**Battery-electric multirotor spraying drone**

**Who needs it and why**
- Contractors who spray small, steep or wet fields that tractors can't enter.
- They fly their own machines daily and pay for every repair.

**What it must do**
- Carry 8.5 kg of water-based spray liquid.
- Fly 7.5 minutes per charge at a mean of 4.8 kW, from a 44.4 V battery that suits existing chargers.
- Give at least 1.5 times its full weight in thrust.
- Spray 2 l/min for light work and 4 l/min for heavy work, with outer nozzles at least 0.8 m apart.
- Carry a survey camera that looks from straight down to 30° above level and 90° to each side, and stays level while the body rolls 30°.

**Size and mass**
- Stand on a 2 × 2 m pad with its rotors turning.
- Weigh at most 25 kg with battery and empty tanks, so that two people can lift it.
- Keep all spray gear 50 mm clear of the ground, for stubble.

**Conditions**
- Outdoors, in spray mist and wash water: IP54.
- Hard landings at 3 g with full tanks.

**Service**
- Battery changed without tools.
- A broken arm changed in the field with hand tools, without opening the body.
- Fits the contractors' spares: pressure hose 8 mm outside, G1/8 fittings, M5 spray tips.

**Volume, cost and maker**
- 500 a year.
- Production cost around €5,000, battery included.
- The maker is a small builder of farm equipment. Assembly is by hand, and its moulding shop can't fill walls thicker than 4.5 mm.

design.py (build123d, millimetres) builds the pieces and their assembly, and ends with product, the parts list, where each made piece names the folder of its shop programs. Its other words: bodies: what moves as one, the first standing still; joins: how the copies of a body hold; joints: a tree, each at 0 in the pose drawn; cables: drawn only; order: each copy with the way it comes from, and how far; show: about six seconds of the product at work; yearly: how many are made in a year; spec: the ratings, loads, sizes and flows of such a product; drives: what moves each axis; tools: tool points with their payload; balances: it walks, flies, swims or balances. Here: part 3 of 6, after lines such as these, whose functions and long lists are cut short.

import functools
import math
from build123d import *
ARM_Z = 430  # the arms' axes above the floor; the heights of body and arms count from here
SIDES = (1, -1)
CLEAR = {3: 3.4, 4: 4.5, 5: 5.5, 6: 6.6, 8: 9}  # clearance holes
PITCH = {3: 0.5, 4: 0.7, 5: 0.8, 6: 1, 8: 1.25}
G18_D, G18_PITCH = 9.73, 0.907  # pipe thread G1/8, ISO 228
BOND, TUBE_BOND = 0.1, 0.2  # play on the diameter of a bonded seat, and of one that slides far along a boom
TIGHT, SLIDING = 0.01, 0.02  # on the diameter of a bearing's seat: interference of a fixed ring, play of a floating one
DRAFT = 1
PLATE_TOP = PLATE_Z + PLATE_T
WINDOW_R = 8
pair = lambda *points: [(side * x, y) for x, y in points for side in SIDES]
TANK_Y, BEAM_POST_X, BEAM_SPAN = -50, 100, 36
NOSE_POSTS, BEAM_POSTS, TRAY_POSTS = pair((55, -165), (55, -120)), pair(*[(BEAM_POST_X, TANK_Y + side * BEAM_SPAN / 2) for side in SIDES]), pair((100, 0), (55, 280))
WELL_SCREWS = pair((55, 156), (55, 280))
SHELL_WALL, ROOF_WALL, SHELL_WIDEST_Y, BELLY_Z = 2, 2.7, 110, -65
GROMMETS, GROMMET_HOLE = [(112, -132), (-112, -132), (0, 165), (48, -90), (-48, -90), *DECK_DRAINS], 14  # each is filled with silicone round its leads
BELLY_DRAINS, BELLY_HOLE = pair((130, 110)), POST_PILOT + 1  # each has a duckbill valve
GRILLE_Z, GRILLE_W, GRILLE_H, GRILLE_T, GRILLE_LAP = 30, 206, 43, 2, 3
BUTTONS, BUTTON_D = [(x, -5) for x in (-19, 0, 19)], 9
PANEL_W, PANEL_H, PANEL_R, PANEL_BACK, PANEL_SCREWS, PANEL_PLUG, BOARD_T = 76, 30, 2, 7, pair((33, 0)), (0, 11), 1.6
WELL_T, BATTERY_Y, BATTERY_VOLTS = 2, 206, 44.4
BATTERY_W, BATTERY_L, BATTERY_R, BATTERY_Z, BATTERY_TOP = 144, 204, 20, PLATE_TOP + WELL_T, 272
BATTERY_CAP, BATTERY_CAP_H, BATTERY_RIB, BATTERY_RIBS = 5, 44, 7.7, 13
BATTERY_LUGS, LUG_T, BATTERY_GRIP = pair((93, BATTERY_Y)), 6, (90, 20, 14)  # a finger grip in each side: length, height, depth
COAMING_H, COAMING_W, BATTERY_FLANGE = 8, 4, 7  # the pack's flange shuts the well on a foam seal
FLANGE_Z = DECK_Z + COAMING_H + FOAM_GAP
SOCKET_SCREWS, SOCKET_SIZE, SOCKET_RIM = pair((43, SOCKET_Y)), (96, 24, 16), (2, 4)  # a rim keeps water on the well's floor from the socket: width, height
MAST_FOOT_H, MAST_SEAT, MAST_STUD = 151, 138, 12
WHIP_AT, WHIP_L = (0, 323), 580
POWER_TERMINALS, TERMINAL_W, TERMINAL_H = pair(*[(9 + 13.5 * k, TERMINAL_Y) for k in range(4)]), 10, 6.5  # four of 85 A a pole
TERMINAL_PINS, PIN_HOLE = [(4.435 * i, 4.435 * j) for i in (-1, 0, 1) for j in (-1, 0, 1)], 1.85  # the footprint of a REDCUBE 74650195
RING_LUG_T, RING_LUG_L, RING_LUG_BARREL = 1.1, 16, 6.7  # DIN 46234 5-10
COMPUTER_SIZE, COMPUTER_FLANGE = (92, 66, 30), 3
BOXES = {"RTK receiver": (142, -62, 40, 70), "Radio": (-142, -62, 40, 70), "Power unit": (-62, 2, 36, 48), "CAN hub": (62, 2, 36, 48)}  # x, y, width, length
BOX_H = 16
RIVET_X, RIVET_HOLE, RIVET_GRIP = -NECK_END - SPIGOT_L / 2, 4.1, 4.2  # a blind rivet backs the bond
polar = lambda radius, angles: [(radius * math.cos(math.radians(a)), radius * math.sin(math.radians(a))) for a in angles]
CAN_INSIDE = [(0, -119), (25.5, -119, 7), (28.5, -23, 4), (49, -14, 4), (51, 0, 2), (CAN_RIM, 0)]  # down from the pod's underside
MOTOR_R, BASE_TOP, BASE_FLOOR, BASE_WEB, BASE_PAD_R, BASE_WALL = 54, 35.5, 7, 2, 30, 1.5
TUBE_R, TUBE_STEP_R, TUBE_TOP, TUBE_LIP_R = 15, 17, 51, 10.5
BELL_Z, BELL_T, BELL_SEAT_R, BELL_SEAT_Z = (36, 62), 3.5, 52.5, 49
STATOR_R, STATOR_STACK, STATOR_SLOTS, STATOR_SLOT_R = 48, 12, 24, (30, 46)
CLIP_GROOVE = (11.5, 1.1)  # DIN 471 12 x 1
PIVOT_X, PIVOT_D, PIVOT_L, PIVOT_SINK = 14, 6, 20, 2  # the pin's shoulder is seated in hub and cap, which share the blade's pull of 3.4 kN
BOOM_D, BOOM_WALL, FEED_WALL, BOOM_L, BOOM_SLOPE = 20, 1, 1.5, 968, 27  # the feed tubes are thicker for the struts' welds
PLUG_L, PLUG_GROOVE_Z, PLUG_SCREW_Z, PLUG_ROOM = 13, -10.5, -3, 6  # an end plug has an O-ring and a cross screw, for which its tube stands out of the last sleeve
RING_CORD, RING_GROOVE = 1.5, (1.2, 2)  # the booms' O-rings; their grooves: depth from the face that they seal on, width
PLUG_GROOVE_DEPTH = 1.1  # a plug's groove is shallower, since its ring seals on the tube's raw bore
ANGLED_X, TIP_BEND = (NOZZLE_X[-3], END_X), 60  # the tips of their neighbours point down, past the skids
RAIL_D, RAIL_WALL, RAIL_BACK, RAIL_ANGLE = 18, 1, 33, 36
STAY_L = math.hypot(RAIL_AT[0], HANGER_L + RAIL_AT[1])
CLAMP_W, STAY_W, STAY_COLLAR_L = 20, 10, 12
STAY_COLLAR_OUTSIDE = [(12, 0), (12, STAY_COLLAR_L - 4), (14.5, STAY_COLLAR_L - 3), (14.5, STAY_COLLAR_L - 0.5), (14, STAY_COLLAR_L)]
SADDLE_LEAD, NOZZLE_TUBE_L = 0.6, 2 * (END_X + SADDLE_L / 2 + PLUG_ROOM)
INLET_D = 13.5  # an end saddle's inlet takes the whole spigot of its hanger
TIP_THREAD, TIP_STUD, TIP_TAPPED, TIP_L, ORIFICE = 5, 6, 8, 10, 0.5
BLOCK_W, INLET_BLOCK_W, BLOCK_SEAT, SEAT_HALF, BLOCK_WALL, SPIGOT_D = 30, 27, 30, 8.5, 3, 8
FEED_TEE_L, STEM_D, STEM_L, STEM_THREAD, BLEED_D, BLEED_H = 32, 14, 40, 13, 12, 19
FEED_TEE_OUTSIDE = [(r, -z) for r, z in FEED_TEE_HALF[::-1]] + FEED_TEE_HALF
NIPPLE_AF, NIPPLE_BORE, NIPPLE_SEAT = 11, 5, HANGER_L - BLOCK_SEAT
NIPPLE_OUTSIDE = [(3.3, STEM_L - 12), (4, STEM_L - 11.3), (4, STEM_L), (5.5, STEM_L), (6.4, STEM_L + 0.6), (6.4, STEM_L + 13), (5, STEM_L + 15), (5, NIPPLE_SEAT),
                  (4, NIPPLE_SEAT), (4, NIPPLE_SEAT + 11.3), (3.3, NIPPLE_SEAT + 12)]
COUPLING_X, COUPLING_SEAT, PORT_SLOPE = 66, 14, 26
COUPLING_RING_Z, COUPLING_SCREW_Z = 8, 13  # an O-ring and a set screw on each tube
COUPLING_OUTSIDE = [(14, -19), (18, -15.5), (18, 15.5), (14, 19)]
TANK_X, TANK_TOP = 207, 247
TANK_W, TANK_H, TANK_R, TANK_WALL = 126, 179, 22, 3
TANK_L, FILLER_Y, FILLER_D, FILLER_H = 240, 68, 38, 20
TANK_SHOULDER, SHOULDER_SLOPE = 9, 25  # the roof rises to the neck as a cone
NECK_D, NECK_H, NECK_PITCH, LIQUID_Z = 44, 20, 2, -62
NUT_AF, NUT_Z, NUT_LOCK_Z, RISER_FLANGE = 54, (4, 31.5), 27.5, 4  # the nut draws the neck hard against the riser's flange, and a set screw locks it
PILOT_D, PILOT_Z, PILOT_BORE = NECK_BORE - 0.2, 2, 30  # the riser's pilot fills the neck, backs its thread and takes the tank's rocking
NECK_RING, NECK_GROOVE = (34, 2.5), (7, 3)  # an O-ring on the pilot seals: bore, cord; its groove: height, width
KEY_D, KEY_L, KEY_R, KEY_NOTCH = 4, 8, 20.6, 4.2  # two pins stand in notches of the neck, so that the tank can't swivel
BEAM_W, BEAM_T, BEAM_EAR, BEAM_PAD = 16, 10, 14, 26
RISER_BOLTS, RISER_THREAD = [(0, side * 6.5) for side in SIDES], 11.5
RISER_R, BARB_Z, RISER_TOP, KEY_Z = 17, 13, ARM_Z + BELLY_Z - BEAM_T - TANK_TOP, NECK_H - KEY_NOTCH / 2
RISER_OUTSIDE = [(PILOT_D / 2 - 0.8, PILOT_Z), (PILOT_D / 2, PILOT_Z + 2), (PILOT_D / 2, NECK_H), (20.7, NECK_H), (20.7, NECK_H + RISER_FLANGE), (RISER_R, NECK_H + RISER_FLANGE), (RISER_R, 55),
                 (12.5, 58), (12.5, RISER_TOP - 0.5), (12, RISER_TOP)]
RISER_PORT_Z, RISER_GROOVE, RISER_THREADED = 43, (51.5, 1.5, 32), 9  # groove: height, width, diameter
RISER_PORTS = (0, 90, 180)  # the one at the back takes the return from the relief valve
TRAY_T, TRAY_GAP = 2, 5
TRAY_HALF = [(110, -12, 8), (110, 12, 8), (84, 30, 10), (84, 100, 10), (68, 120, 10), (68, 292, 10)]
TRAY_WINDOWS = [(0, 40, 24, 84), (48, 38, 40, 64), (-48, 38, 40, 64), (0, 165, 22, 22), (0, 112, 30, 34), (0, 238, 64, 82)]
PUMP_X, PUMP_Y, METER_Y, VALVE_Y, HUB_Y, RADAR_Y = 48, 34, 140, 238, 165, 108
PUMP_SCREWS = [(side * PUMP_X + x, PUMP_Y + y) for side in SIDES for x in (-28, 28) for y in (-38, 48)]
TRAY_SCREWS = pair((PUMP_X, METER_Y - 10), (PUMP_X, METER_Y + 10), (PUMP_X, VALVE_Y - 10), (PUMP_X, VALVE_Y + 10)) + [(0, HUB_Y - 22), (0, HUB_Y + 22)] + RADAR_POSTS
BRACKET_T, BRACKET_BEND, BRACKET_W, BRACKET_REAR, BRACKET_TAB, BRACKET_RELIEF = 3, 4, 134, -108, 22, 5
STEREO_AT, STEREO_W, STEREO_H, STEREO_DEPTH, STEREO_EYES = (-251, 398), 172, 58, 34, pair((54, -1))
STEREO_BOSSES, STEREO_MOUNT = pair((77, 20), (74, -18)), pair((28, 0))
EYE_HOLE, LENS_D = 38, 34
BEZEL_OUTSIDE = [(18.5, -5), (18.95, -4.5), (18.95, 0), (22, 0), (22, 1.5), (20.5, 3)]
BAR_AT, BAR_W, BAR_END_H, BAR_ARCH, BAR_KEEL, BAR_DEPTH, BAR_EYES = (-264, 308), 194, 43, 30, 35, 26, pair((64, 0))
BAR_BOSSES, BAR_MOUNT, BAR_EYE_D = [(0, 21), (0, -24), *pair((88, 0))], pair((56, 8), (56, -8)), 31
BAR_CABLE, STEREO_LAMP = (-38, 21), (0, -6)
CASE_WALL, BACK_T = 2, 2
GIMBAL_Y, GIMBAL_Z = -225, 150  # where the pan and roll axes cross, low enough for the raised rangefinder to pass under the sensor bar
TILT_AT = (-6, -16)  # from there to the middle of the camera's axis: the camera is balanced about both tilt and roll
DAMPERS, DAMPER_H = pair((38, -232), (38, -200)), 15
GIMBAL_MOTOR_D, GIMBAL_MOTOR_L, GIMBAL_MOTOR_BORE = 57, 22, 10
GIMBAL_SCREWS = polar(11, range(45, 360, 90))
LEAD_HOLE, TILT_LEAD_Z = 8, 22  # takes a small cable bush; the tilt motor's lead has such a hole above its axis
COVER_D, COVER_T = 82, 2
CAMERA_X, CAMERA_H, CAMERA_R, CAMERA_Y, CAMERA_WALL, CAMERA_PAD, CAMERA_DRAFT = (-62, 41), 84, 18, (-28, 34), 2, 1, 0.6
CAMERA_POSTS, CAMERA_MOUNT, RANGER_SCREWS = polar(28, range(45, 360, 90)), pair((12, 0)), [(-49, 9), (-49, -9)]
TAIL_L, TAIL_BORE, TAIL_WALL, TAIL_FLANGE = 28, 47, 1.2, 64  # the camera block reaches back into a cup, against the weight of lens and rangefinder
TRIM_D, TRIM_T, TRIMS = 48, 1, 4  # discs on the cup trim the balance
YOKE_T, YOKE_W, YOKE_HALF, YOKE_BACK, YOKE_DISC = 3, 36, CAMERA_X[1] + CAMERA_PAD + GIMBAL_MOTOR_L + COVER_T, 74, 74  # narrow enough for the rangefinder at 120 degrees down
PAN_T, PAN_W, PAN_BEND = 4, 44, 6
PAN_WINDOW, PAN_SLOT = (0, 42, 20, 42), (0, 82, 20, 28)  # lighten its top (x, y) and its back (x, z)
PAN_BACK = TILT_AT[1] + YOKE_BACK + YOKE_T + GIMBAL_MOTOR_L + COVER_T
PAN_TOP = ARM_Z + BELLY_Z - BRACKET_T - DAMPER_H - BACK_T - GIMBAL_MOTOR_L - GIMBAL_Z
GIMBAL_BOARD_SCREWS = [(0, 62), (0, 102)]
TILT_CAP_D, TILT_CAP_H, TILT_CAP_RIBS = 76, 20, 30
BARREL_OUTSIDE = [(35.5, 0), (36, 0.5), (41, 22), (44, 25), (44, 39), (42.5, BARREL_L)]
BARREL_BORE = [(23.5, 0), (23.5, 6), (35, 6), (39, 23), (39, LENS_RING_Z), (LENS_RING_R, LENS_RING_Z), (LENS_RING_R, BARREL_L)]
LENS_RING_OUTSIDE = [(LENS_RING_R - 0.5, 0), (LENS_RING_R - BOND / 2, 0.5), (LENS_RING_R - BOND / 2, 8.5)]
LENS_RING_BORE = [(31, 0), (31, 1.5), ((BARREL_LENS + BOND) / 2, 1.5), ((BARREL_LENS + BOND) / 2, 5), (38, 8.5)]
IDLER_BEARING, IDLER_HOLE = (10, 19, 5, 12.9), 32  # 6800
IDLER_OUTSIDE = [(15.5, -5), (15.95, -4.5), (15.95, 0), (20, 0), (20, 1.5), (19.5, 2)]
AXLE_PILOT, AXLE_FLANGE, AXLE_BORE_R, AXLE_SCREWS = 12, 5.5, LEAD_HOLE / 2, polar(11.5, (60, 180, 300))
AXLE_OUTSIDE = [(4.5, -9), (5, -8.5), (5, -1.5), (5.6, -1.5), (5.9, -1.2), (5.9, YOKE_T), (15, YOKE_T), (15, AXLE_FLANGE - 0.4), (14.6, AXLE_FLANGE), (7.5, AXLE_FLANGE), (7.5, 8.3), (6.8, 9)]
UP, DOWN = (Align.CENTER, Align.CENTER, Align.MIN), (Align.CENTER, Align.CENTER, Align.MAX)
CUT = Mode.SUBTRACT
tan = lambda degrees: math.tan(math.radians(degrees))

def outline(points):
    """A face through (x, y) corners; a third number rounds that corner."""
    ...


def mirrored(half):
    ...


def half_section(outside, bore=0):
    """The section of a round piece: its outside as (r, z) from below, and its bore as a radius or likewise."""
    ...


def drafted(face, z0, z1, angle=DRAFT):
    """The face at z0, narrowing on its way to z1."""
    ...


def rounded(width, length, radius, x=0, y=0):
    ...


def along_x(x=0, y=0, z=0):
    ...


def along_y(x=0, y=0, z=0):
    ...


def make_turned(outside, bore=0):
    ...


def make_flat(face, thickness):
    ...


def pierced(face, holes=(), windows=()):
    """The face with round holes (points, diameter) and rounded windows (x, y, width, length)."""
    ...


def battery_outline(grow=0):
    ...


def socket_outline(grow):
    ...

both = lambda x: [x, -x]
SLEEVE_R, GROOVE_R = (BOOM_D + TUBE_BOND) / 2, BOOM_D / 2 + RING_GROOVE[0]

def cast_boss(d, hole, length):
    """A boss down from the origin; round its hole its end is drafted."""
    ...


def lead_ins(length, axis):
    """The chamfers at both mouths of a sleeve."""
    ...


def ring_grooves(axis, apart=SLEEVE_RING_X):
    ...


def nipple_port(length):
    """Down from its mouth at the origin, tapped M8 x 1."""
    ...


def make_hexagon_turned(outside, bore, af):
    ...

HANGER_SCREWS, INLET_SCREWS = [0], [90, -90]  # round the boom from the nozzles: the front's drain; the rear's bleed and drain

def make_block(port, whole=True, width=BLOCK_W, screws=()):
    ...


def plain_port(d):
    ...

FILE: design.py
def make_inlet_block():
    return make_block(plain_port(G18_D), width=INLET_BLOCK_W, screws=INLET_SCREWS)


def make_end_block():
    return make_block(plain_port(INLET_D), whole=False)


def make_link(first, second, apart, width, wall):
    """Two eyes and a web; it is parted across its middle."""
    with BuildPart() as link:
        for side in SIDES:
            add(drafted(rounded(apart, 4, 0.5, apart / 2), 0, side * width / 2))
        for x, d in ((0, first), (apart, second)):
            slope = width / 2 * tan(0.6)
            with Locations((x, 0)):
                add(make_turned([(d / 2 + wall - slope, -width / 2), (d / 2 + wall, 0), (d / 2 + wall - slope, width / 2)]))
                add(make_turned([((d + BOND) / 2 + slope, -width / 2), ((d + BOND) / 2, 0), ((d + BOND) / 2 + slope, width / 2)]), mode=CUT)
    return link.part


def make_rail_clamp():
    return make_link(BOOM_D, RAIL_D, RAIL_BACK, CLAMP_W, 3.8)


def make_boom_stay():
    return make_link(BOOM_D, RAIL_D, STAY_L, STAY_W, 2.6)


def make_stay_collar():
    return make_turned(STAY_COLLAR_OUTSIDE, SLEEVE_R)


def feed_tee_body(stock=0):
    """stock: what is faced off the bleed screw's boss."""
    with BuildPart() as body:
        revolve(half_section(FEED_TEE_OUTSIDE), Axis.Z)
        with Locations(along_x()):
            Cylinder(STEM_D / 2, STEM_L, align=UP)
            add(cast_boss(BLEED_D, 7.5, BLEED_H + 0.5))
        split(bisect_by=Plane.YZ.offset(-BLEED_H - stock), keep=Keep.TOP)
    return body.part


def make_feed_tee():
    """Its sleeve lies along z; the stem for the nipple points to x, and the boss for the bleed screw the other way."""
    with BuildPart() as tee:
        add(feed_tee_body())
        Cylinder(SLEEVE_R, FEED_TEE_L, mode=CUT)
        add([*lead_ins(FEED_TEE_L, Axis.Z), *ring_grooves(Axis.Z), along_x(STEM_L) * nipple_port(STEM_L)], mode=CUT)
        with Locations(along_x()):
            Cylinder(3, BLEED_H, align=DOWN, mode=CUT)
    return tee.part


def make_hanger_nipple():
    return make_hexagon_turned(NIPPLE_OUTSIDE, NIPPLE_BORE / 2, NIPPLE_AF)


COUPLING_HALF = [(9, 19 - COUPLING_SEAT), ((BOOM_D + BOND) / 2, 19 - COUPLING_SEAT), ((BOOM_D + BOND) / 2, 19 - SADDLE_LEAD), ((BOOM_D + BOND) / 2 + SADDLE_LEAD, 19)]
COUPLING_BORE = [(r, -z) for r, z in COUPLING_HALF[::-1]] + COUPLING_HALF


def make_feed_coupling():
    with BuildPart() as coupling:
        revolve(half_section(COUPLING_OUTSIDE, COUPLING_BORE), Axis.Z)
        add(ring_grooves(Axis.Z, COUPLING_RING_Z), mode=CUT)
        with Locations(along_x()):
            Cylinder(G18_D / 2, 20, align=UP, mode=CUT)
        with Locations(*[along_y(0, 0, z) for z in both(COUPLING_SCREW_Z)]):
            Cylinder(2, 20, align=DOWN, mode=CUT)
    return coupling.part


def plug_outside(wall):
    r = (BOOM_D - BOND) / 2 - wall
    return [(r - 0.55, -PLUG_L), (r, 0.6 - PLUG_L), (r, 0), (11, 0), (11, 1.5), (8, 3)]


def plug_groove(wall):
    """The diameter of its floor, and that of the tube's bore."""
    return BOOM_D - 2 * wall - 2 * PLUG_GROOVE_DEPTH, BOOM_D - 2 * wall


def make_plug(wall):
    with BuildPart() as plug:
        revolve(half_section(plug_outside(wall)), Axis.Z)
        revolve(half_section([(BOOM_D, PLUG_GROOVE_Z), (BOOM_D, PLUG_GROOVE_Z + RING_GROOVE[1])], plug_groove(wall)[0] / 2), Axis.Z, mode=CUT)
        with Locations(along_y(0, 0, PLUG_SCREW_Z)):
            Cylinder(1.5, BOOM_D, align=UP, mode=CUT)
    return plug.part


def make_tube_plug():
    return make_plug(BOOM_WALL)


def make_feed_plug():
    return make_plug(FEED_WALL)


# ================================================================ tanks
@functools.cache
def tank_body(inset=0):
    """The tank hangs from its neck, at the origin; it is parted along x = 0."""
    with BuildPart() as body:
        side = Plane.YZ * rounded(TANK_L - 2 * inset, TANK_H - TANK_SHOULDER - 2 * inset, TANK_R + 4 - inset, 0, -(TANK_H + TANK_SHOULDER) / 2)
        extrude(side, TANK_W / 2 - inset, taper=DRAFT)
        fillet(body.faces().sort_by(Axis.X)[-1].edges(), TANK_R - inset)
        mirror(about=Plane.YZ)
    return body.part


def tank_neck(inset=0):
    """Neck and shoulder, blended into each other."""
    r, root, foot = NECK_D / 2 - inset, -inset * tan(45 - SHOULDER_SLOPE / 2), -TANK_SHOULDER - inset - 2
    return make_turned([(r + (root - foot) / tan(SHOULDER_SLOPE), foot), (r, root, 4 + inset), (r, NECK_H)])


def tank_outside():
    with BuildPart() as outside:
        add([tank_body(), tank_neck()])
    return outside.part


def make_tank():
    with BuildPart() as tank:
        add(tank_outside())
        add([tank_body(TANK_WALL), tank_neck(TANK_WALL)], mode=CUT)
        with Locations((0, FILLER_Y, -TANK_SHOULDER)):
            Cylinder(FILLER_D / 2, 4 * TANK_WALL, mode=CUT)
        with Locations((0, 0, NECK_H)):
            Box(2 * NECK_D, KEY_NOTCH, KEY_NOTCH, align=DOWN, mode=CUT)
    return tank.part


def make_spray_liquid():
    with BuildPart() as liquid:
        add(tank_body(TANK_WALL + 0.17))
        split(bisect_by=Plane.XY.offset(LIQUID_Z), keep=Keep.BOTTOM)
        Cylinder(10.5, TANK_H - TANK_WALL - 1.5, align=DOWN, mode=CUT)
    return liquid.part


NUT_SHOULDER = NECK_H + RISER_FLANGE
NUT_OUTSIDE = [(NUT_AF / 2, NUT_Z[0]), (NUT_AF / 2 + 2, NUT_Z[0] + 1.5), (NUT_AF / 2 + 2, NUT_Z[1] - 3), (NUT_AF / 2 - 2, NUT_Z[1])]
NUT_BORE = [(NECK_D / 2, NUT_Z[0]), (NECK_D / 2, NUT_SHOULDER), (17.2, NUT_SHOULDER), (17.2, NUT_Z[1])]


def make_neck_nut():
    with BuildPart() as nut:
        add(make_hexagon_turned(NUT_OUTSIDE, NUT_BORE, NUT_AF))
        with Locations(along_y(0, 0, NUT_LOCK_Z)):
            Cylinder(2, NUT_AF, align=UP, mode=CUT)
    return nut.part


RISER_BORE = [(PILOT_BORE / 2, PILOT_Z), (PILOT_BORE / 2, BARB_Z), (G18_D / 2, BARB_Z), (G18_D / 2, BARB_Z + RISER_THREADED), (4.4, BARB_Z + RISER_THREADED), (4.4, RISER_PORT_Z), (0, RISER_PORT_Z), (0, RISER_TOP)]
RISER_GROOVES = [RISER_GROOVE, (*NECK_GROOVE, NECK_RING[0])]
KEYS = [Rot(0, 0, angle) * along_x(KEY_R - KEY_L, 0, KEY_Z) for angle in (0, 180)]


def make_tank_riser():
    with BuildPart() as riser:
        revolve(half_section(RISER_OUTSIDE, RISER_BORE), Axis.Z)
        for z, width, d in RISER_GROOVES:
            revolve(half_section([(d, z), (d, z + width)], d / 2), Axis.Z, mode=CUT)
        with Locations(*[Rot(0, 0, angle) * along_x(0, 0, RISER_PORT_Z) for angle in RISER_PORTS]):
            add(make_turned([(4.4, 0), (4.4, RISER_R - RISER_THREADED), (G18_D / 2, RISER_R - RISER_THREADED), (G18_D / 2, RISER_R)]), mode=CUT)
        with Locations(*KEYS):
            Cylinder(KEY_D / 2, KEY_L, align=UP, mode=CUT)
            Cone(0, KEY_D / 2, KEY_D / 2 * tan(31), align=DOWN, mode=CUT)
        with Locations(*[(x, y, RISER_TOP) for x, y in RISER_BOLTS]):
            Cylinder(2.5, RISER_THREAD, align=DOWN, mode=CUT)
    return riser.part


BEAM_HOLES = [([(x, y - TANK_Y) for x, y in BEAM_POSTS], CLEAR[5]), (pair(*[(TANK_X + x, y) for x, y in RISER_BOLTS]), CLEAR[5])]


def beam_outline():
    with BuildSketch() as sketch:
        Rectangle(2 * TANK_X, BEAM_W)
        with Locations(*pair((TANK_X, 0))):
            Circle(BEAM_PAD / 2)
        with Locations(*pair((BEAM_POST_X, 0))):
            SlotCenterToCenter(BEAM_SPAN, BEAM_EAR, rotation=90)
        fillet(sketch.vertices().filter_by(lambda v: abs(abs(v.Y) - BEAM_W / 2) < 0.01), 5)
    return sketch.sketch.face()


def make_tank_beam():
    return make_flat(pierced(beam_outline(), BEAM_HOLES), BEAM_T)


TRAY_HOLES = [(TRAY_POSTS, CLEAR[4]), (PUMP_SCREWS + TRAY_SCREWS, CLEAR[3])]


def tray_face():
    return pierced(outline(mirrored(TRAY_HALF)), TRAY_HOLES, TRAY_WINDOWS)


def make_pump_tray():
    return make_flat(tray_face(), TRAY_T)


# ================================================================ sensor bars: x across, y up, z forward from the back
def stereo_outline(inset=0):
    w, h = STEREO_W / 2 - inset, STEREO_H / 2 - inset
    return outline(mirrored([(w, -h, 18 - inset), (w, h, 8 - inset)]))


def bar_outline(inset=0):
    w, h = BAR_W / 2 - inset, BAR_END_H / 2 - inset
    return outline([(w, -h, 6 - inset), (w, h, 6 - inset), (0, BAR_ARCH + 2 - inset, 500), (-w, h, 6 - inset), (-w, -h, 6 - inset), (0, inset - BAR_KEEL - 1, 150)])


def case_notch(x, y, width):
    with BuildPart() as notch:
        extrude(Plane.YZ.offset(x) * outline([(y - width / 2 - 0.6, 0), (y + width / 2 + 0.6, 0), (y + width / 2, width + 1, 3), (y - width / 2, width + 1, 3)]), 4, both=True)
    return notch.part


def make_case(shape, depth, bosses, holes, notches):
    """A moulded cover with screw bosses, holes in its face and cable notches (x, y, width) in its rim."""
    with BuildPart() as case:
        add(drafted(shape(), 0, depth))
        fillet(case.faces().sort_by(Axis.Z)[-1].edges(), 2.5)
        add(drafted(shape(CASE_WALL), 0, depth - CASE_WALL), mode=CUT)
        with Locations(*bosses):
            Cone(3.3, 3.7, depth - 1, align=UP)
            Cone(1.45, 1.2, depth - 4, align=UP, mode=CUT)  # for a tapping screw 3.5
        for points, d in holes:
            with Locations(*[(x, y, depth) for x, y in points]):
                Cylinder(d / 2, CASE_WALL, align=DOWN, mode=CUT)
        add([case_notch(*notch) for notch in notches], mode=CUT)
    return case.part


STEREO_NOTCH_Y, BAR_NOTCH_Y, SLEEVE_Z = -9, -11, 5.5
STEREO_NOTCHES, BAR_NOTCHES = [(side * STEREO_W / 2, STEREO_NOTCH_Y, 10) for side in SIDES], [(-BAR_W / 2, BAR_NOTCH_Y, 10)]


def make_stereo_case():
    return make_case(stereo_outline, STEREO_DEPTH, STEREO_BOSSES, [(STEREO_EYES, EYE_HOLE), ([STEREO_LAMP], 5.2)], STEREO_NOTCHES)


def make_sensor_case():
    return make_case(bar_outline, BAR_DEPTH, BAR_BOSSES, [(BAR_EYES, BAR_EYE_D)], BAR_NOTCHES)


STEREO_BACK_HOLES, SENSOR_BACK_HOLES = [(STEREO_BOSSES, 4), (STEREO_MOUNT, CLEAR[4])], [(BAR_BOSSES, 4), (BAR_MOUNT, CLEAR[4]), ([BAR_CABLE], LEAD_HOLE)]


def stereo_back_face():
    return pierced(stereo_outline(), STEREO_BACK_HOLES)


def sensor_back_face():
    return pierced(bar_outline(), SENSOR_BACK_HOLES)


def make_stereo_back():
    return make_flat(stereo_back_face(), BACK_T)


def make_sensor_back():
    return make_flat(sensor_back_face(), BACK_T)


BEZEL_BORE = [(LENS_D / 2 - 1.5, -5), (LENS_D / 2 - 1.5, -2), ((LENS_D + BOND) / 2, -2), ((LENS_D + BOND) / 2, 1.5), (LENS_D / 2 + 1.5, 3)]


def make_lens_bezel():
    return make_turned(BEZEL_OUTSIDE, BEZEL_BORE)


BRACKET_Z = ARM_Z + BELLY_Z - BRACKET_T
BRACKET_UP_TO, BRACKET_DOWN_TO = STEREO_AT[1] + 8 - BRACKET_Z, BAR_AT[1] - 16 - BRACKET_Z
BRACKET_UP_Y, BRACKET_DOWN_Y = STEREO_AT[0] + BACK_T, BAR_AT[0] + BACK_T
BRACKET_MIDDLE, BRACKET_ROOT = BRACKET_W / 2 - BRACKET_TAB - BRACKET_RELIEF, BRACKET_UP_Y + BRACKET_T + BRACKET_BEND + 2
BRACKET_WINDOW = (0, -152, 80, 68)


def bent(root, corner, tip, t, radius, z=0):
    """The section (y, z) of sheet that lies on z from y = root, is bent at its outer face y = corner, and runs up or down to tip."""
    way = math.copysign(t, root - corner)
    outer, inner = (z, z + t) if tip > z else (z + t, z)
    return Plane.YZ * outline([(root, outer), (corner, outer, radius + t), (corner, tip), (corner + way, tip), (corner + way, inner, radius), (root, inner)])


def make_nose_bracket():
    with BuildPart() as bracket:
        extrude(outline(mirrored([(BRACKET_W / 2, BRACKET_ROOT), (BRACKET_W / 2, BRACKET_REAR, 6)])), BRACKET_T)
        extrude(bent(BRACKET_ROOT, BRACKET_UP_Y, BRACKET_UP_TO, BRACKET_T, BRACKET_BEND), BRACKET_MIDDLE, both=True)
        for side in SIDES:
            extrude(Pos(side * (BRACKET_W - BRACKET_TAB) / 2, 0) * bent(BRACKET_ROOT, BRACKET_DOWN_Y, BRACKET_DOWN_TO, BRACKET_T, BRACKET_BEND), BRACKET_TAB / 2, both=True)
        x, y, width, length = BRACKET_WINDOW
        extrude(rounded(width, length, WINDOW_R, x, y), BRACKET_T, mode=CUT)
        for points, d in ((NOSE_POSTS, CLEAR[4]), (DAMPERS, 3)):
            with Locations(*points):
                Cylinder(d / 2, BRACKET_T, align=UP, mode=CUT)
        for points, (y, z) in ((STEREO_MOUNT, STEREO_AT), (BAR_MOUNT, BAR_AT)):
            with Locations(*[along_y(x, y, z + up - BRACKET_Z) for x, up in points]):
                Cylinder(CLEAR[4] / 2, 12, mode=CUT)
    return bracket.part


# ================================================================ gimbal: from where pan and roll cross; the yoke from the middle of the tilt axis
def damper_plate_face():
    shifted = [(x, y - GIMBAL_Y) for x, y in DAMPERS]
    return pierced(outline(mirrored([(20, -30, 10), (47, -16, 8), (47, 34, 8)])), [(shifted + GIMBAL_SCREWS, CLEAR[3]), ([(0, 0)], GIMBAL_MOTOR_BORE)])


def make_damper_plate():
    return make_flat(damper_plate_face(), BACK_T)


MOTOR_FACE_HOLES = [(GIMBAL_SCREWS, CLEAR[3]), ([(0, 0)], GIMBAL_MOTOR_BORE)]


def make_pan_arm():
    with BuildPart() as arm:
        extrude(bent(0, PAN_BACK + PAN_T, 0, PAN_T, PAN_BEND, PAN_TOP - PAN_T), PAN_W / 2, both=True)
        with Locations((0, 0, PAN_TOP)):
            Cylinder(PAN_W / 2, PAN_T, align=DOWN)
        with Locations(along_y(0, PAN_BACK)):
            Cylinder(PAN_W / 2, PAN_T, align=UP)
        for points, d in MOTOR_FACE_HOLES:
            with Locations(*[Pos(x, y, PAN_TOP) for x, y in points], *[along_y(x, PAN_BACK, z) for x, z in points]):
                Cylinder(d / 2, 2 * PAN_T, mode=CUT)
        with Locations(*[along_y(x, PAN_BACK, z) for x, z in GIMBAL_BOARD_SCREWS]):
            Cylinder(CLEAR[3] / 2, 2 * PAN_T, mode=CUT)
        extrude(Pos(0, 0, PAN_TOP) * rounded(*PAN_WINDOW[2:], WINDOW_R, *PAN_WINDOW[:2]), PAN_T, both=True, mode=CUT)
        extrude(Plane.XZ.offset(-PAN_BACK) * rounded(*PAN_SLOT[2:], WINDOW_R, *PAN_SLOT[:2]), PAN_T, both=True, mode=CUT)
    return arm.part


YOKE_BEND = 6


def make_roll_yoke():
    with BuildPart() as yoke:
        inner, outer = YOKE_HALF, YOKE_HALF + YOKE_T
        half = [(inner, YOKE_BACK, YOKE_BEND), (inner, 0), (outer, 0), (outer, YOKE_BACK + YOKE_T, YOKE_BEND + YOKE_T)]
        extrude(outline(mirrored(half)), YOKE_W / 2, both=True)
        with Locations(along_x(inner)):
            Cylinder(YOKE_DISC / 2, YOKE_T, align=UP)
        with Locations(along_x(inner, 0, TILT_LEAD_Z)):
            Cylinder(LEAD_HOLE / 2, YOKE_T, align=UP, mode=CUT)
        with Locations(along_x(-outer)):
            Cylinder(YOKE_W / 2, YOKE_T, align=UP)
            Cylinder(AXLE_PILOT / 2, YOKE_T, align=UP, mode=CUT)
        with Locations(*[along_x(-outer, y, z) for z, y in AXLE_SCREWS]):
            Cylinder(1.5, YOKE_T, align=UP, mode=CUT)
        for points, d in MOTOR_FACE_HOLES:
            with Locations(*[along_x(inner, y, z) for y, z in points], *[along_y(x - TILT_AT[0], YOKE_BACK, z) for x, z in points]):
                Cylinder(d / 2, 2 * YOKE_T, mode=CUT)
    return yoke.part


COVER_H = COVER_T + GIMBAL_MOTOR_L - 1.5
MOTOR_COVER_OUTSIDE = [(COVER_D / 2 - 3, 0), (COVER_D / 2, 3), (COVER_D / 2, COVER_H - 0.4), (COVER_D / 2 - 0.4, COVER_H)]
MOTOR_COVER_BORE = [(GIMBAL_MOTOR_BORE / 2, 0), (GIMBAL_MOTOR_BORE / 2, COVER_T), (COVER_D / 2 - 3.5, COVER_T), (COVER_D / 2 - 1.5, COVER_T + 2), (COVER_D / 2 - 1.5, COVER_H)]

def make_motor_cover():
    with BuildPart() as cover:
        revolve(half_section(MOTOR_COVER_OUTSIDE, MOTOR_COVER_BORE), Axis.Z)
        with Locations(*GIMBAL_SCREWS):
            Cylinder(CLEAR[3] / 2, COVER_T, align=UP, mode=CUT)
        with Locations((0, -TILT_LEAD_Z)):
            Cylinder(LEAD_HOLE / 2, COVER_T, align=UP, mode=CUT)
    return cover.part


def cap_notch():  # for the tilt motor's lead
    with BuildPart() as notch:
        extrude(Plane.XZ.offset(-TILT_CAP_D / 2) * outline([(-2.2, 0), (2.2, 0), (1.9, 5, 1.5), (-1.9, 5, 1.5)]), 5, both=True)
    return notch.part


def make_tilt_cap():
    r, h = TILT_CAP_D / 2, TILT_CAP_H
    with BuildPart() as cap:
        revolve(half_section([(r - 1, 0), (r - 1.4, h, 2), (6, h)], [(r - 3, 0), (r - 3.4, h - 2), (6, h - 2)]), Axis.Z)
        with PolarLocations(r - 1.2, TILT_CAP_RIBS):
            Cone(1.5, 1.2, h - 2.5, align=UP)
        with Locations(*GIMBAL_SCREWS):
            Cone(4.4, 4.7, h - 1, align=UP)
        with Locations(*[(x, y, h) for x, y in GIMBAL_SCREWS]):
            Cone(3, 3.3, h - 2, align=DOWN, mode=CUT)
            Cylinder(CLEAR[3] / 2, h, align=DOWN, mode=CUT)
        add(cap_notch(), mode=CUT)
    return cap.part


CAMERA_DEPTH = CAMERA_Y[1] - CAMERA_Y[0]
CAMERA_PADS = [(CAMERA_X[1] + CAMERA_PAD, 1), (CAMERA_X[0] - CAMERA_PAD, -1)]
CAMERA_PAD_D = 46


def camera_outline(inset=0):
    return rounded(CAMERA_X[1] - CAMERA_X[0] - 2 * inset, CAMERA_H - 2 * inset, CAMERA_R - inset, sum(CAMERA_X) / 2)


def camera_side_holes():
    with BuildPart() as holes:
        for points, d, x in [(points, d, CAMERA_X[1]) for points, d in MOTOR_FACE_HOLES] + [([(0, 0)], IDLER_HOLE, CAMERA_X[0])]:
            with Locations(*[along_x(x, y, CAMERA_Y[1] + z) for y, z in points]):
                Cylinder(d / 2, 12)
    return holes.part


def make_camera_shell():
    """x across, y up, z forward from its open back."""
    with BuildPart() as shell:
        add(drafted(camera_outline(), 0, CAMERA_DEPTH, CAMERA_DRAFT))
        fillet(shell.faces().sort_by(Axis.Z)[-1].edges(), 4)
        for x, side in CAMERA_PADS:
            with Locations(along_x(x - side * 1.25, 0, CAMERA_Y[1])):
                Cylinder(CAMERA_PAD_D / 2, 2.5)
        add(drafted(camera_outline(CAMERA_WALL), 0, CAMERA_DEPTH - CAMERA_WALL, CAMERA_DRAFT), mode=CUT)
        for points, d in (([(0, 0)], 2 * BARREL_BORE[0][0]), (CAMERA_POSTS + RANGER_SCREWS, CLEAR[3]), ([(RANGER_SCREWS[0][0], 0)], 6)):
            with Locations(*[(x, y, CAMERA_DEPTH) for x, y in points]):
                Cylinder(d / 2, CAMERA_WALL, align=DOWN, mode=CUT)
        add(camera_side_holes(), mode=CUT)
    return shell.part


def camera_back_face():
    return pierced(camera_outline(), [(CAMERA_POSTS, CLEAR[3]), ([(0, 0)], TAIL_BORE)])


def make_camera_back():
    return make_flat(camera_back_face(), BACK_T)


TAIL_R, TAIL_END = TAIL_BORE / 2 + TAIL_WALL, -TAIL_L - BACK_T
TAIL_OUTSIDE = [(TAIL_R - 0.5, TAIL_END), (TAIL_R, TAIL_END + 0.5), (TAIL_R, -2 * BACK_T), (TAIL_FLANGE / 2, -2 * BACK_T), (TAIL_FLANGE / 2, -BACK_T)]
TAIL_INSIDE = [(0, TAIL_END), (0, -TAIL_L), (TAIL_BORE / 2, -TAIL_L), (TAIL_BORE / 2, -BACK_T)]


def make_camera_tail():
    with BuildPart() as tail:
        revolve(half_section(TAIL_OUTSIDE, TAIL_INSIDE), Axis.Z)
        with Locations(*CAMERA_POSTS, *CAMERA_MOUNT):
            Cylinder(CLEAR[3] / 2, -TAIL_END, align=DOWN, mode=CUT)
    return tail.part


def trim_face():
    return pierced(Face(Wire.make_circle(TRIM_D / 2)), [(CAMERA_MOUNT, CLEAR[3])])


def make_trim_weight():
    return make_flat(trim_face(), TRIM_T)


def make_lens_barrel():
    with BuildPart() as barrel:
        revolve(half_section(BARREL_OUTSIDE, BARREL_BORE), Axis.Z)
        with Locations(*CAMERA_POSTS):
            Cylinder(1.5, 9, align=UP, mode=CUT)
    return barrel.part


def make_lens_ring():
    return make_turned(LENS_RING_OUTSIDE, LENS_RING_BORE)


IDLER_SEAT_R = (IDLER_BEARING[1] - TIGHT) / 2
IDLER_BORE = [(8.2, -5), (8.2, -3.5), (IDLER_SEAT_R, -3.5), (IDLER_SEAT_R, 1.6), (IDLER_SEAT_R + 0.4, 2)]


def make_idler_hub():
    return make_turned(IDLER_OUTSIDE, IDLER_BORE)


def make_idler_axle():
    with BuildPart() as axle:
        revolve(half_section(AXLE_OUTSIDE, AXLE_BORE_R), Axis.Z)
        with Locations(*AXLE_SCREWS):
            Cylinder(CLEAR[3] / 2, AXLE_FLANGE, align=UP, mode=CUT)
    return axle.part


# ================================================================ standard parts
def make_ring(outer, bore, high):
    return make_turned([(outer / 2, 0), (outer / 2, high)], bore / 2)


def make_screw(d, length, head, key=0):
    """A screw from its head's section (r, z); key is its hexagon socket, and a tapping screw has a point and a cross."""
    tip = [(d / 2 - 0.6 * PITCH[d], -length), (d / 2, 0.6 * PITCH[d] - length)] if key else [(0.1 * d, -length), (d / 2, 0.8 * d - length)]
    with BuildPart() as screw:
        revolve(half_section(tip + [(d / 2, head[0][1])] * (head[0][0] > d / 2) + head), Axis.Z)
        with BuildSketch(Plane.XY.offset(head[-1][1])):
            if key:
                RegularPolygon(key / 2, 6, major_radius=False)
            else:
                Rectangle(d, d / 5)
                Rectangle(d / 5, d)
        extrude(amount=-0.35 * d, mode=CUT)
    return screw.part


def make_cap_screw(d, length):
    return make_screw(d, length, [(0.75 * d + 0.5, 0), (0.75 * d + 0.5, 0.9 * d), (0.67 * d + 0.5, d)], min(d - 1, 6))


def make_button_screw(d, length):
    r, high, key = {3: (2.85, 1.65, 2), 4: (3.8, 2.2, 2.5), 5: (4.75, 2.75, 3), 6: (5.25, 3.3, 4)}[d]
    return make_screw(d, length, [(r, 0), (r, 0.15 * high), (0.9 * r, 0.4 * high), (0.44 * r, high)], key)


def make_countersunk_screw(d, length):
    return make_screw(d, length, [(d / 2, -0.62 * d), (1.12 * d, 0)], 2 * d / 3)


def make_tapping_screw(d, length):
    return make_screw(d, length, [(0.95 * d, 0), (0.95 * d, 0.48 * d), (0.62 * d, 0.83 * d)])


def make_lock_nut():
    return make_hexagon_turned([(5, 0), (5.8, 0.6), (5.8, 4.6), (5, 5.2), (4.7, 5.2), (4, 7)], 3, 10)


def make_arm_nut():
    return make_hexagon_turned([(6.5, 0), (7.5, 0.8), (7.5, 6), (6.5, 6.8), (6.1, 6.8), (5.2, 9.2)], 4, 13)


def make_pinch_nut():
    return make_hexagon_turned([(3.5, 0), (4.05, 0.4), (4.05, 2.8), (3.5, 3.2), (3.3, 3.2), (2.8, 5)], 2, 7)


def make_set_screw():
    with BuildPart() as screw:
        revolve(half_section([(0.75, -4), (0.75, -3.5), (1.2, -3.5), (1.5, -3.2), (1.5, 0)]), Axis.Z)
        with BuildSketch():
            RegularPolygon(0.75, 6, major_radius=False)
        extrude(amount=-1.5, mode=CUT)
    return screw.part


def make_grub_screw(d, length):
    return make_screw(d, length, [(d / 2, 0)], d / 2)


def make_dowel_pin(d, length):
    return make_turned([(0.4 * d, 0), (d / 2, 0.1 * d), (d / 2, length - 0.1 * d), (0.4 * d, length)])


def make_mast_nut():
    return make_hexagon_turned([(9, 0), (10.4, 1.1), (10.4, 4.9), (9, 6)], MAST_STUD / 2, 18)


def make_inner_ring(bore, outside, width, ring):
    return make_ring(ring, bore, width)


def make_outer_ring(bore, outside, width, ring):
    return make_turned([(outside / 2 - 0.3, 0), (outside / 2, 0.3), (outside / 2, width - 0.3), (outside / 2 - 0.3, width)], ring / 2 + 0.05)


def make_circlip():
    inner = CLIP_GROOVE[0] / 2
    with BuildPart() as clip:
        with BuildSketch():
            with Locations((0, 0.36)):
                Circle(inner + 1.44)
            Rectangle(10.1, inner + 3.3, align=(Align.CENTER, Align.MAX))
            Circle(inner + 3.3, mode=Mode.INTERSECT)
            Circle(inner, mode=CUT)
            Rectangle(3.3, 2 * inner, align=(Align.CENTER, Align.MAX), mode=CUT)
            with Locations(*pair((3.35, -6.5))):
                Circle(0.85, mode=CUT)
        extrude(amount=1)
    return clip.part


def make_shoulder_screw():
    with BuildPart() as screw:
        revolve(half_section([(2, -9.5), (2.5, -9), (2.5, -2.4), (1.93, -2.4), (1.93, 0), (PIVOT_D / 2 - 0.02, 0), (PIVOT_D / 2 - 0.02, PIVOT_L), (5, PIVOT_L), (5, PIVOT_L + 4.1), (4.6, PIVOT_L + 4.5)]), Axis.Z)
        with BuildSketch(Plane.XY.offset(PIVOT_L + 4.5)):
            RegularPolygon(1.5, 6, major_radius=False)
        extrude(amount=-2.4, mode=CUT)
    return screw.part


def make_thumb_screw():
    return make_turned([(2, -12), (2.5, -11.5), (2.5, 0), (5, 0), (5, 7.5), (9.5, 7.5), (10, 8), (10, 11), (9.5, 11.5)])


def make_grommet():
    r, w = GROMMET_HOLE / 2, SHELL_WALL
    return make_turned([(r + 1.2, -2), (r + 2, -1.2), (r + 2, 0), (r, 0), (r, w), (r + 1, w), (r + 1, w + 0.8), (r - 0.3, w + 2.5)], 5)


def make_duckbill():
    r, w = BELLY_HOLE / 2, SHELL_WALL
    return make_turned([(1, -8), (3, -1.5), (r + 2, -1.5), (r + 2, 0), (r, 0), (r, w), (r + 0.6, w), (r - 0.2, w + 1)], [(0, -8), (0, -7.5), (2.2, -1.5), (2.2, w + 1)])


def make_cable_bush(hole):
    r = hole / 2
    return make_turned([(r - 0.3, -6), (r + 0.2, -5), (r + 0.2, 0), (r + 2, 0), (r + 2, 0.8), (r + 1.3, 1.5)], r - 1.5)


def make_lead_bush(hole, length=5):
    r = hole / 2
    return make_turned([(r - 0.3, -length), (r + 0.2, 1 - length), (r + 0.2, 0), (r + 1.3, 0), (r + 1.3, 0.8), (r + 0.6, 1.5)], r - 0.9)


def make_blind_rivet():
    back = -RIVET_GRIP
    return make_turned([(1.8, back - 5), (2.2, back - 4), (2.9, back - 1.6), (2, back), (2, 0), (4.2, 0), (4.2, 0.6), (2.7, 1.4), (1.2, 1.7)])


def make_o_ring(bore, cord):
    with BuildPart() as ring:
        Torus((bore + cord) / 2, cord / 2)
    return ring.part


def make_seated_ring(inner, outer, cord):
    """An O-ring midway between the two diameters that squeeze it."""
    return make_o_ring((inner + outer) / 2 - cord, cord)


def make_battery_terminal():
    with BuildPart() as terminal:
        Box(TERMINAL_W, TERMINAL_W, TERMINAL_H, align=UP)
        with Locations(*[pin for pin in TERMINAL_PINS if any(pin)]):
            Box(1.1, 1.1, 3.5, align=DOWN)
        Cylinder(2.5, TERMINAL_H, align=UP, mode=CUT)
    return terminal.part


def make_ring_lug():
    with BuildPart() as lug:
        with BuildSketch():
            Circle(TERMINAL_W / 2)
            Rectangle(RING_LUG_BARREL, RING_LUG_L - 6, align=(Align.CENTER, Align.MIN))
            Circle(2.65, mode=CUT)
        extrude(amount=RING_LUG_T)
        with Locations(along_y(0, RING_LUG_L, RING_LUG_BARREL / 2 + 0.1)):
            Cylinder(RING_LUG_BARREL / 2, 8, align=DOWN)
    return lug.part


def make_lamp(d, high):
    with BuildPart() as lamp:
        revolve(half_section([(d / 2 + 0.4, 0), (d / 2 + 0.4, 1), (d / 2, 1), (d / 2, high, d / 2 - 0.2)]), Axis.Z)
        with Locations(*pair((1.27, 0))):
            Box(0.5, 0.5, 4, align=DOWN)
    return lamp.part


def make_lens(d, edge, rise):
    """A dome of even thickness on a flat rim."""
    radius, wall = (d * d / 4 + rise * rise) / (2 * rise), edge + 0.6
    with BuildPart() as lens:
        with BuildSketch(Plane.XZ):
            with Locations((0, edge + rise - radius)):
                Circle(radius)
                Circle(radius - wall, mode=CUT)
            Rectangle(d / 2, edge + rise + 1, align=(Align.MIN, Align.MIN), mode=Mode.INTERSECT)
        revolve(axis=Axis.Z)
    return lens.part


HOSE_D, SUCTION_D, FITTING_H, BARB_H, ELBOW_H, ELBOW_REACH = 8, 12, 21, 27, 15, 23.5
PORT_STUD = [(G18_D / 2 - 0.5, -6), (G18_D / 2, -5.5), (G18_D / 2, 0)]


def make_push_in_fitting():
    outside = PORT_STUD + [(8.1, 0), (8.1, 5), (6.9, 5), (6.9, 18), (5, 18.5), (5, 19.6), (6, 19.6), (6, FITTING_H)]
    return make_hexagon_turned(outside, [(3, -6), (3, 2.5), (HOSE_D / 2 + 0.1, 2.5), (HOSE_D / 2 + 0.1, FITTING_H)], 14)


def make_hose_barb():
    barbs = [corner for k in range(4) for corner in ((4.5, 9.4 + 4.4 * k), (3.9, 13.8 + 4.4 * k))]
    return make_hexagon_turned([(G18_D / 2 - 0.5, -7), (G18_D / 2, -6.5), (G18_D / 2, 0), (8.1, 0), (8.1, 5), (4, 5), (4, 9.4), *barbs], 3, 14)


TIP_OUTSIDE = [(TIP_THREAD / 2 - 0.5, -TIP_STUD), (TIP_THREAD / 2, 0.5 - TIP_STUD), (TIP_THREAD / 2, 0), (3.7, 0), (4.2, 3), (4.2, 7), (2.2, TIP_L)]


def make_spray_tip():
    return make_turned(TIP_OUTSIDE, [(1.25, -TIP_STUD), (1.25, 7.3), (ORIFICE / 2, 8), (ORIFICE / 2, 8.7), (1, TIP_L)])


def make_angled_tip():
    head = Pos(0, 0, 6) * Rot(-TIP_BEND, 0, 0)
    with BuildPart() as tip:
        revolve(half_section(TIP_OUTSIDE[:5] + [(4.2, 9), (3, TIP_L)]), Axis.Z)
        add(head * make_turned([(2.8, 0), (2.8, 6), (2.2, 7)]))
        add([make_turned([(1.25, -TIP_STUD), (1.25, 6.5)]), head * make_turned([(ORIFICE / 2, 0), (ORIFICE / 2, 5.7), (1, 7)])], mode=CUT)
    return tip.part


def make_push_in_elbow():
    with BuildPart() as elbow:
        add(make_hexagon_turned(PORT_STUD + [(7.5, 0), (7.5, 5)], 0, 13))
        with Locations((0, 0, 5)):
            Cylinder(7.2, ELBOW_H + 7.8 - 5, align=UP)
        with Locations(along_x(0, 0, ELBOW_H)):
            Cylinder(7, ELBOW_REACH - 2.5, align=UP)
            Cylinder(6, ELBOW_REACH, align=UP)
            Cylinder(HOSE_D / 2 + 0.1, ELBOW_REACH, align=UP, mode=CUT)
        with Locations((0, 0, ELBOW_H + 2)):
            Cylinder(2.8, 30, align=DOWN, mode=CUT)
    return elbow.part


RELIEF_H, SENSOR_H = 40, 30


def make_relief_valve():
    with BuildPart() as valve:
        add(make_push_in_elbow())
        revolve(half_section([(8, ELBOW_H + 7.5), (8, RELIEF_H - 1), (7, RELIEF_H)]), Axis.Z)
    return valve.part


def make_pressure_sensor():
    return make_hexagon_turned(PORT_STUD + [(8.1, 0), (8.1, 6), (6.8, 6), (6.8, SENSOR_H - 4), (3, SENSOR_H)], 0, 14)


def make_purge_valve():
    with BuildPart() as valve:
        add(make_hexagon_turned(PORT_STUD + [(8.1, 0), (8.1, 6), (6, 6), (6, 14), (12, 14), (13, 15), (13, 31), (11, 33)], [(3, -6), (3, 4), (0, 4), (0, 33)], 24))
    return valve.part


def make_rail_bung():
    bore = RAIL_D / 2 - RAIL_WALL
    return make_turned([(bore - 0.8, -10), (bore + 0.3, -9), (bore + 0.3, 0), (RAIL_D / 2, 0), (RAIL_D / 2, 2), (RAIL_D / 2 - 2, 3.5)], [(bore - 2, -10), (bore - 2, 0), (0, 0), (0, 3.5)])


# ================================================================ bought units
TAPPED = 8  # depth of the tapped holes in bought units


def make_unit(width, length, high, holes=(), d=3, fins=0):
    """A boxed unit with tapped holes in its underside and cooling grooves in its lid."""
    with BuildPart() as unit:
        extrude(rounded(width, length, 3), high)
        chamfer(unit.faces().sort_by(Axis.Z)[-1].edges(), 1)
        if holes:
            with Locations(*holes):
                Cylinder(d / 2, TAPPED, align=UP, mode=CUT)
        if fins:
            with Locations((0, 0, high)), GridLocations(6, 0, fins, 1):
                Box(3, length - 10, high / 6, align=DOWN, mode=CUT)
    return unit.part


def box_holes(name):
    return [(0, side * (BOXES[name][3] / 2 - 8)) for side in SIDES]


def make_box(name):
    return make_unit(*BOXES[name][2:], BOX_H, box_holes(name), fins=4)


COMPUTER_Y = (NOSE_POSTS[0][1] + NOSE_POSTS[-1][1]) / 2


def make_computer():
    with BuildPart() as computer:
        add(make_unit(*COMPUTER_SIZE, fins=13))
        extrude(pierced(rounded(126, 60, 5), [([(x, y - COMPUTER_Y) for x, y in NOSE_POSTS], CLEAR[4])]), COMPUTER_FLANGE)
    return computer.part


def make_stator():
    low, high = BELL_Z[0] + 0.5, BELL_Z[0] + 0.5 + STATOR_STACK
    with BuildPart() as stator:
        revolve(half_section([(20, BASE_TOP), (20, low), (STATOR_R, low), (STATOR_R, high)], TUBE_R + BOND / 2), Axis.Z)
        revolve(half_section([(STATOR_SLOT_R[1], low), (STATOR_SLOT_R[1], high)], STATOR_SLOT_R[0]), Axis.Z, mode=CUT)
        with Locations((0, 0, (low + high) / 2)), PolarLocations(STATOR_R - 10, STATOR_SLOTS):
            Box(17, 7, STATOR_STACK + 10)
        chamfer([e for z in (0, -1) for e in stator.edges().group_by(Axis.Z)[z] if e.length > 10], 2.4)
    return stator.part


def make_magnet_ring():
    with BuildPart() as ring:
        revolve(half_section([(BELL_SEAT_R - BOND / 2, BELL_Z[0] + 0.5), (BELL_SEAT_R - BOND / 2, BELL_SEAT_Z)], STATOR_R + 0.5), Axis.Z)
    return ring.part


ESC_Z = (-110, -35)  # in its can
can_radius = lambda z: CAN_INSIDE[1][0] + (CAN_INSIDE[2][0] - CAN_INSIDE[1][0]) * (z - CAN_INSIDE[1][1]) / (CAN_INSIDE[2][1] - CAN_INSIDE[1][1])


def make_speed_controller():
    return make_turned([(can_radius(z) - BOND / 2, z) for z in ESC_Z])


def make_cable_sleeve():
    """Its square neck lies in a notch of the stereo case, between two flanges; z leads outward."""
    with BuildPart() as sleeve:
        revolve(half_section([(8, 0), (8, 5), (6.5, 6), (6.5, 14), (5.2, 15)]), Axis.Z)
        extrude(rounded(9.8, 2 * SLEEVE_Z, 3), -5.5)
        extrude(Pos(0, 0, -3.5) * rounded(13, 2 * SLEEVE_Z, 1), -2)
        Cylinder(4, 40, mode=CUT)
    return sleeve.part


def make_battery():
    cap, ribs = BATTERY_TOP - BATTERY_CAP_H, BATTERY_TOP - BATTERY_CAP_H - BATTERY_RIB * BATTERY_RIBS
    plan = lambda grow, z: Pos(0, 0, z) * battery_outline(grow)
    with BuildPart() as battery:
        extrude(plan(0, BATTERY_Z), ribs - BATTERY_Z)
        extrude(plan(-5, ribs), cap - ribs)
        extrude([plan(0, ribs + BATTERY_RIB * k + 4.5) for k in range(BATTERY_RIBS - 1)], BATTERY_RIB - 4.5)
        with BuildSketch(Plane.XY.offset(ribs)):
            with Locations((0, BATTERY_Y)):
                Rectangle(18, BATTERY_L)
                with GridLocations(76, 0, 2, 1):
                    Rectangle(6, BATTERY_L)
                with GridLocations(0, 50, 1, 4):
                    Rectangle(BATTERY_W, 8)
        extrude(amount=cap - ribs)
        extrude(plan(BATTERY_CAP, cap), BATTERY_CAP_H - 2)
        with BuildSketch(Plane.XY.offset(FLANGE_Z)):
            add(battery_outline(BATTERY_FLANGE))
            add(pierced(rounded(2 * BATTERY_LUGS[0][0] + 18, 30, 8, 0, BATTERY_Y), [(BATTERY_LUGS, CLEAR[5])]))
        extrude(amount=LUG_T)
        length, high, deep = BATTERY_GRIP
        with Locations(*[(x, y, cap + BATTERY_CAP_H / 2) for x, y in pair((BATTERY_W / 2 + BATTERY_CAP, BATTERY_Y))]):
            Box(2 * deep, length, high, mode=CUT)
        extrude(Pos(0, 0, PLATE_TOP) * socket_outline(0.5), SOCKET_SIZE[2], mode=CUT)
        extrude(Pos(0, 0, BATTERY_Z) * socket_outline(SOCKET_RIM[0] + 1.5), SOCKET_RIM[1] + 1, mode=CUT)
        with Locations(*[(x, y, BATTERY_Z) for x, y in WELL_SCREWS]):
            Cylinder(5, 3, align=UP, mode=CUT)
    return battery.part


DISPLAY = (46, 44, 1, 0, BATTERY_Y - 70)


def make_battery_lid():
    vents = [(x, y + BATTERY_Y + 27) for x, y in [(0, 0)] + [p for k in (1, 2, 3) for p in polar(13.5 * k, range(0, 360, 60 // k))]]
    with BuildPart() as lid:
        extrude(Pos(0, 0, BATTERY_TOP - 2) * battery_outline(BATTERY_CAP), 2, taper=45)
        with BuildSketch(Plane.XY.offset(BATTERY_TOP)):
            with Locations(*vents):
                Circle(4.5)
            add(rounded(*DISPLAY))
        extrude(amount=-2, mode=CUT)
    return lid.part


def make_battery_display():
    return make_flat(rounded(*DISPLAY), 2)


def make_patch_antenna():
    with BuildPart() as patch:
        Cylinder(35, 7, align=UP)
        Box(40, 40, 13, align=UP)
    return patch.part


def make_whip():
    return make_turned([(2.4, -12), (3, -11.4), (3, 0), (5, 0), (5, 24), (1.8, 30), (1.8, 280), (1.4, 282), (1.4, WHIP_L)])


def make_panel_button():
    with BuildPart() as button:
        Box(10, 10, PANEL_BACK - 1, align=UP)
        revolve(half_section([(BUTTON_D / 2, 0), (BUTTON_D / 2, PANEL_BACK + GRILLE_T + 0.8, 1)]), Axis.Z)
    return button.part


def make_filler_cap():
    r, barb = FILLER_D / 2, -TANK_WALL - 0.7
    with BuildPart() as cap:
        revolve(half_section([(r - 0.8, barb - 6), (r + 0.8, barb - 0.6), (r + 0.3, barb), (r + 0.3, 0), (r + 5, 0), (r + 5, 11, 2), (6, 11), (6, FILLER_H)], [(r - 1.6, barb - 6), (r - 1.6, 8), (8, 8), (8, 2), (0, 2), (0, FILLER_H)]), Axis.Z)
        with PolarLocations(r + 5, 12):
            Box(2, 3, 8, align=UP)
    return cap.part


def make_strainer():
    return make_turned([(10, -14), (10, -2), (7, 0), (4, 0), (4, 9), (3.4, 12)], 2.8)


PUMP_HEAD, PUMP_SHAFT_Z, PUMP_INLET, PUMP_OUTLET_Y, PUMP_ROTOR_Y = 53, 25, (-71, 36), -26, 38  # down from the tray; the inlet as (y, z); the outlet is a port G1/8 under the head
PUMP_HOLES = [(x - PUMP_X, y - PUMP_Y) for x, y in PUMP_SCREWS[:4]]
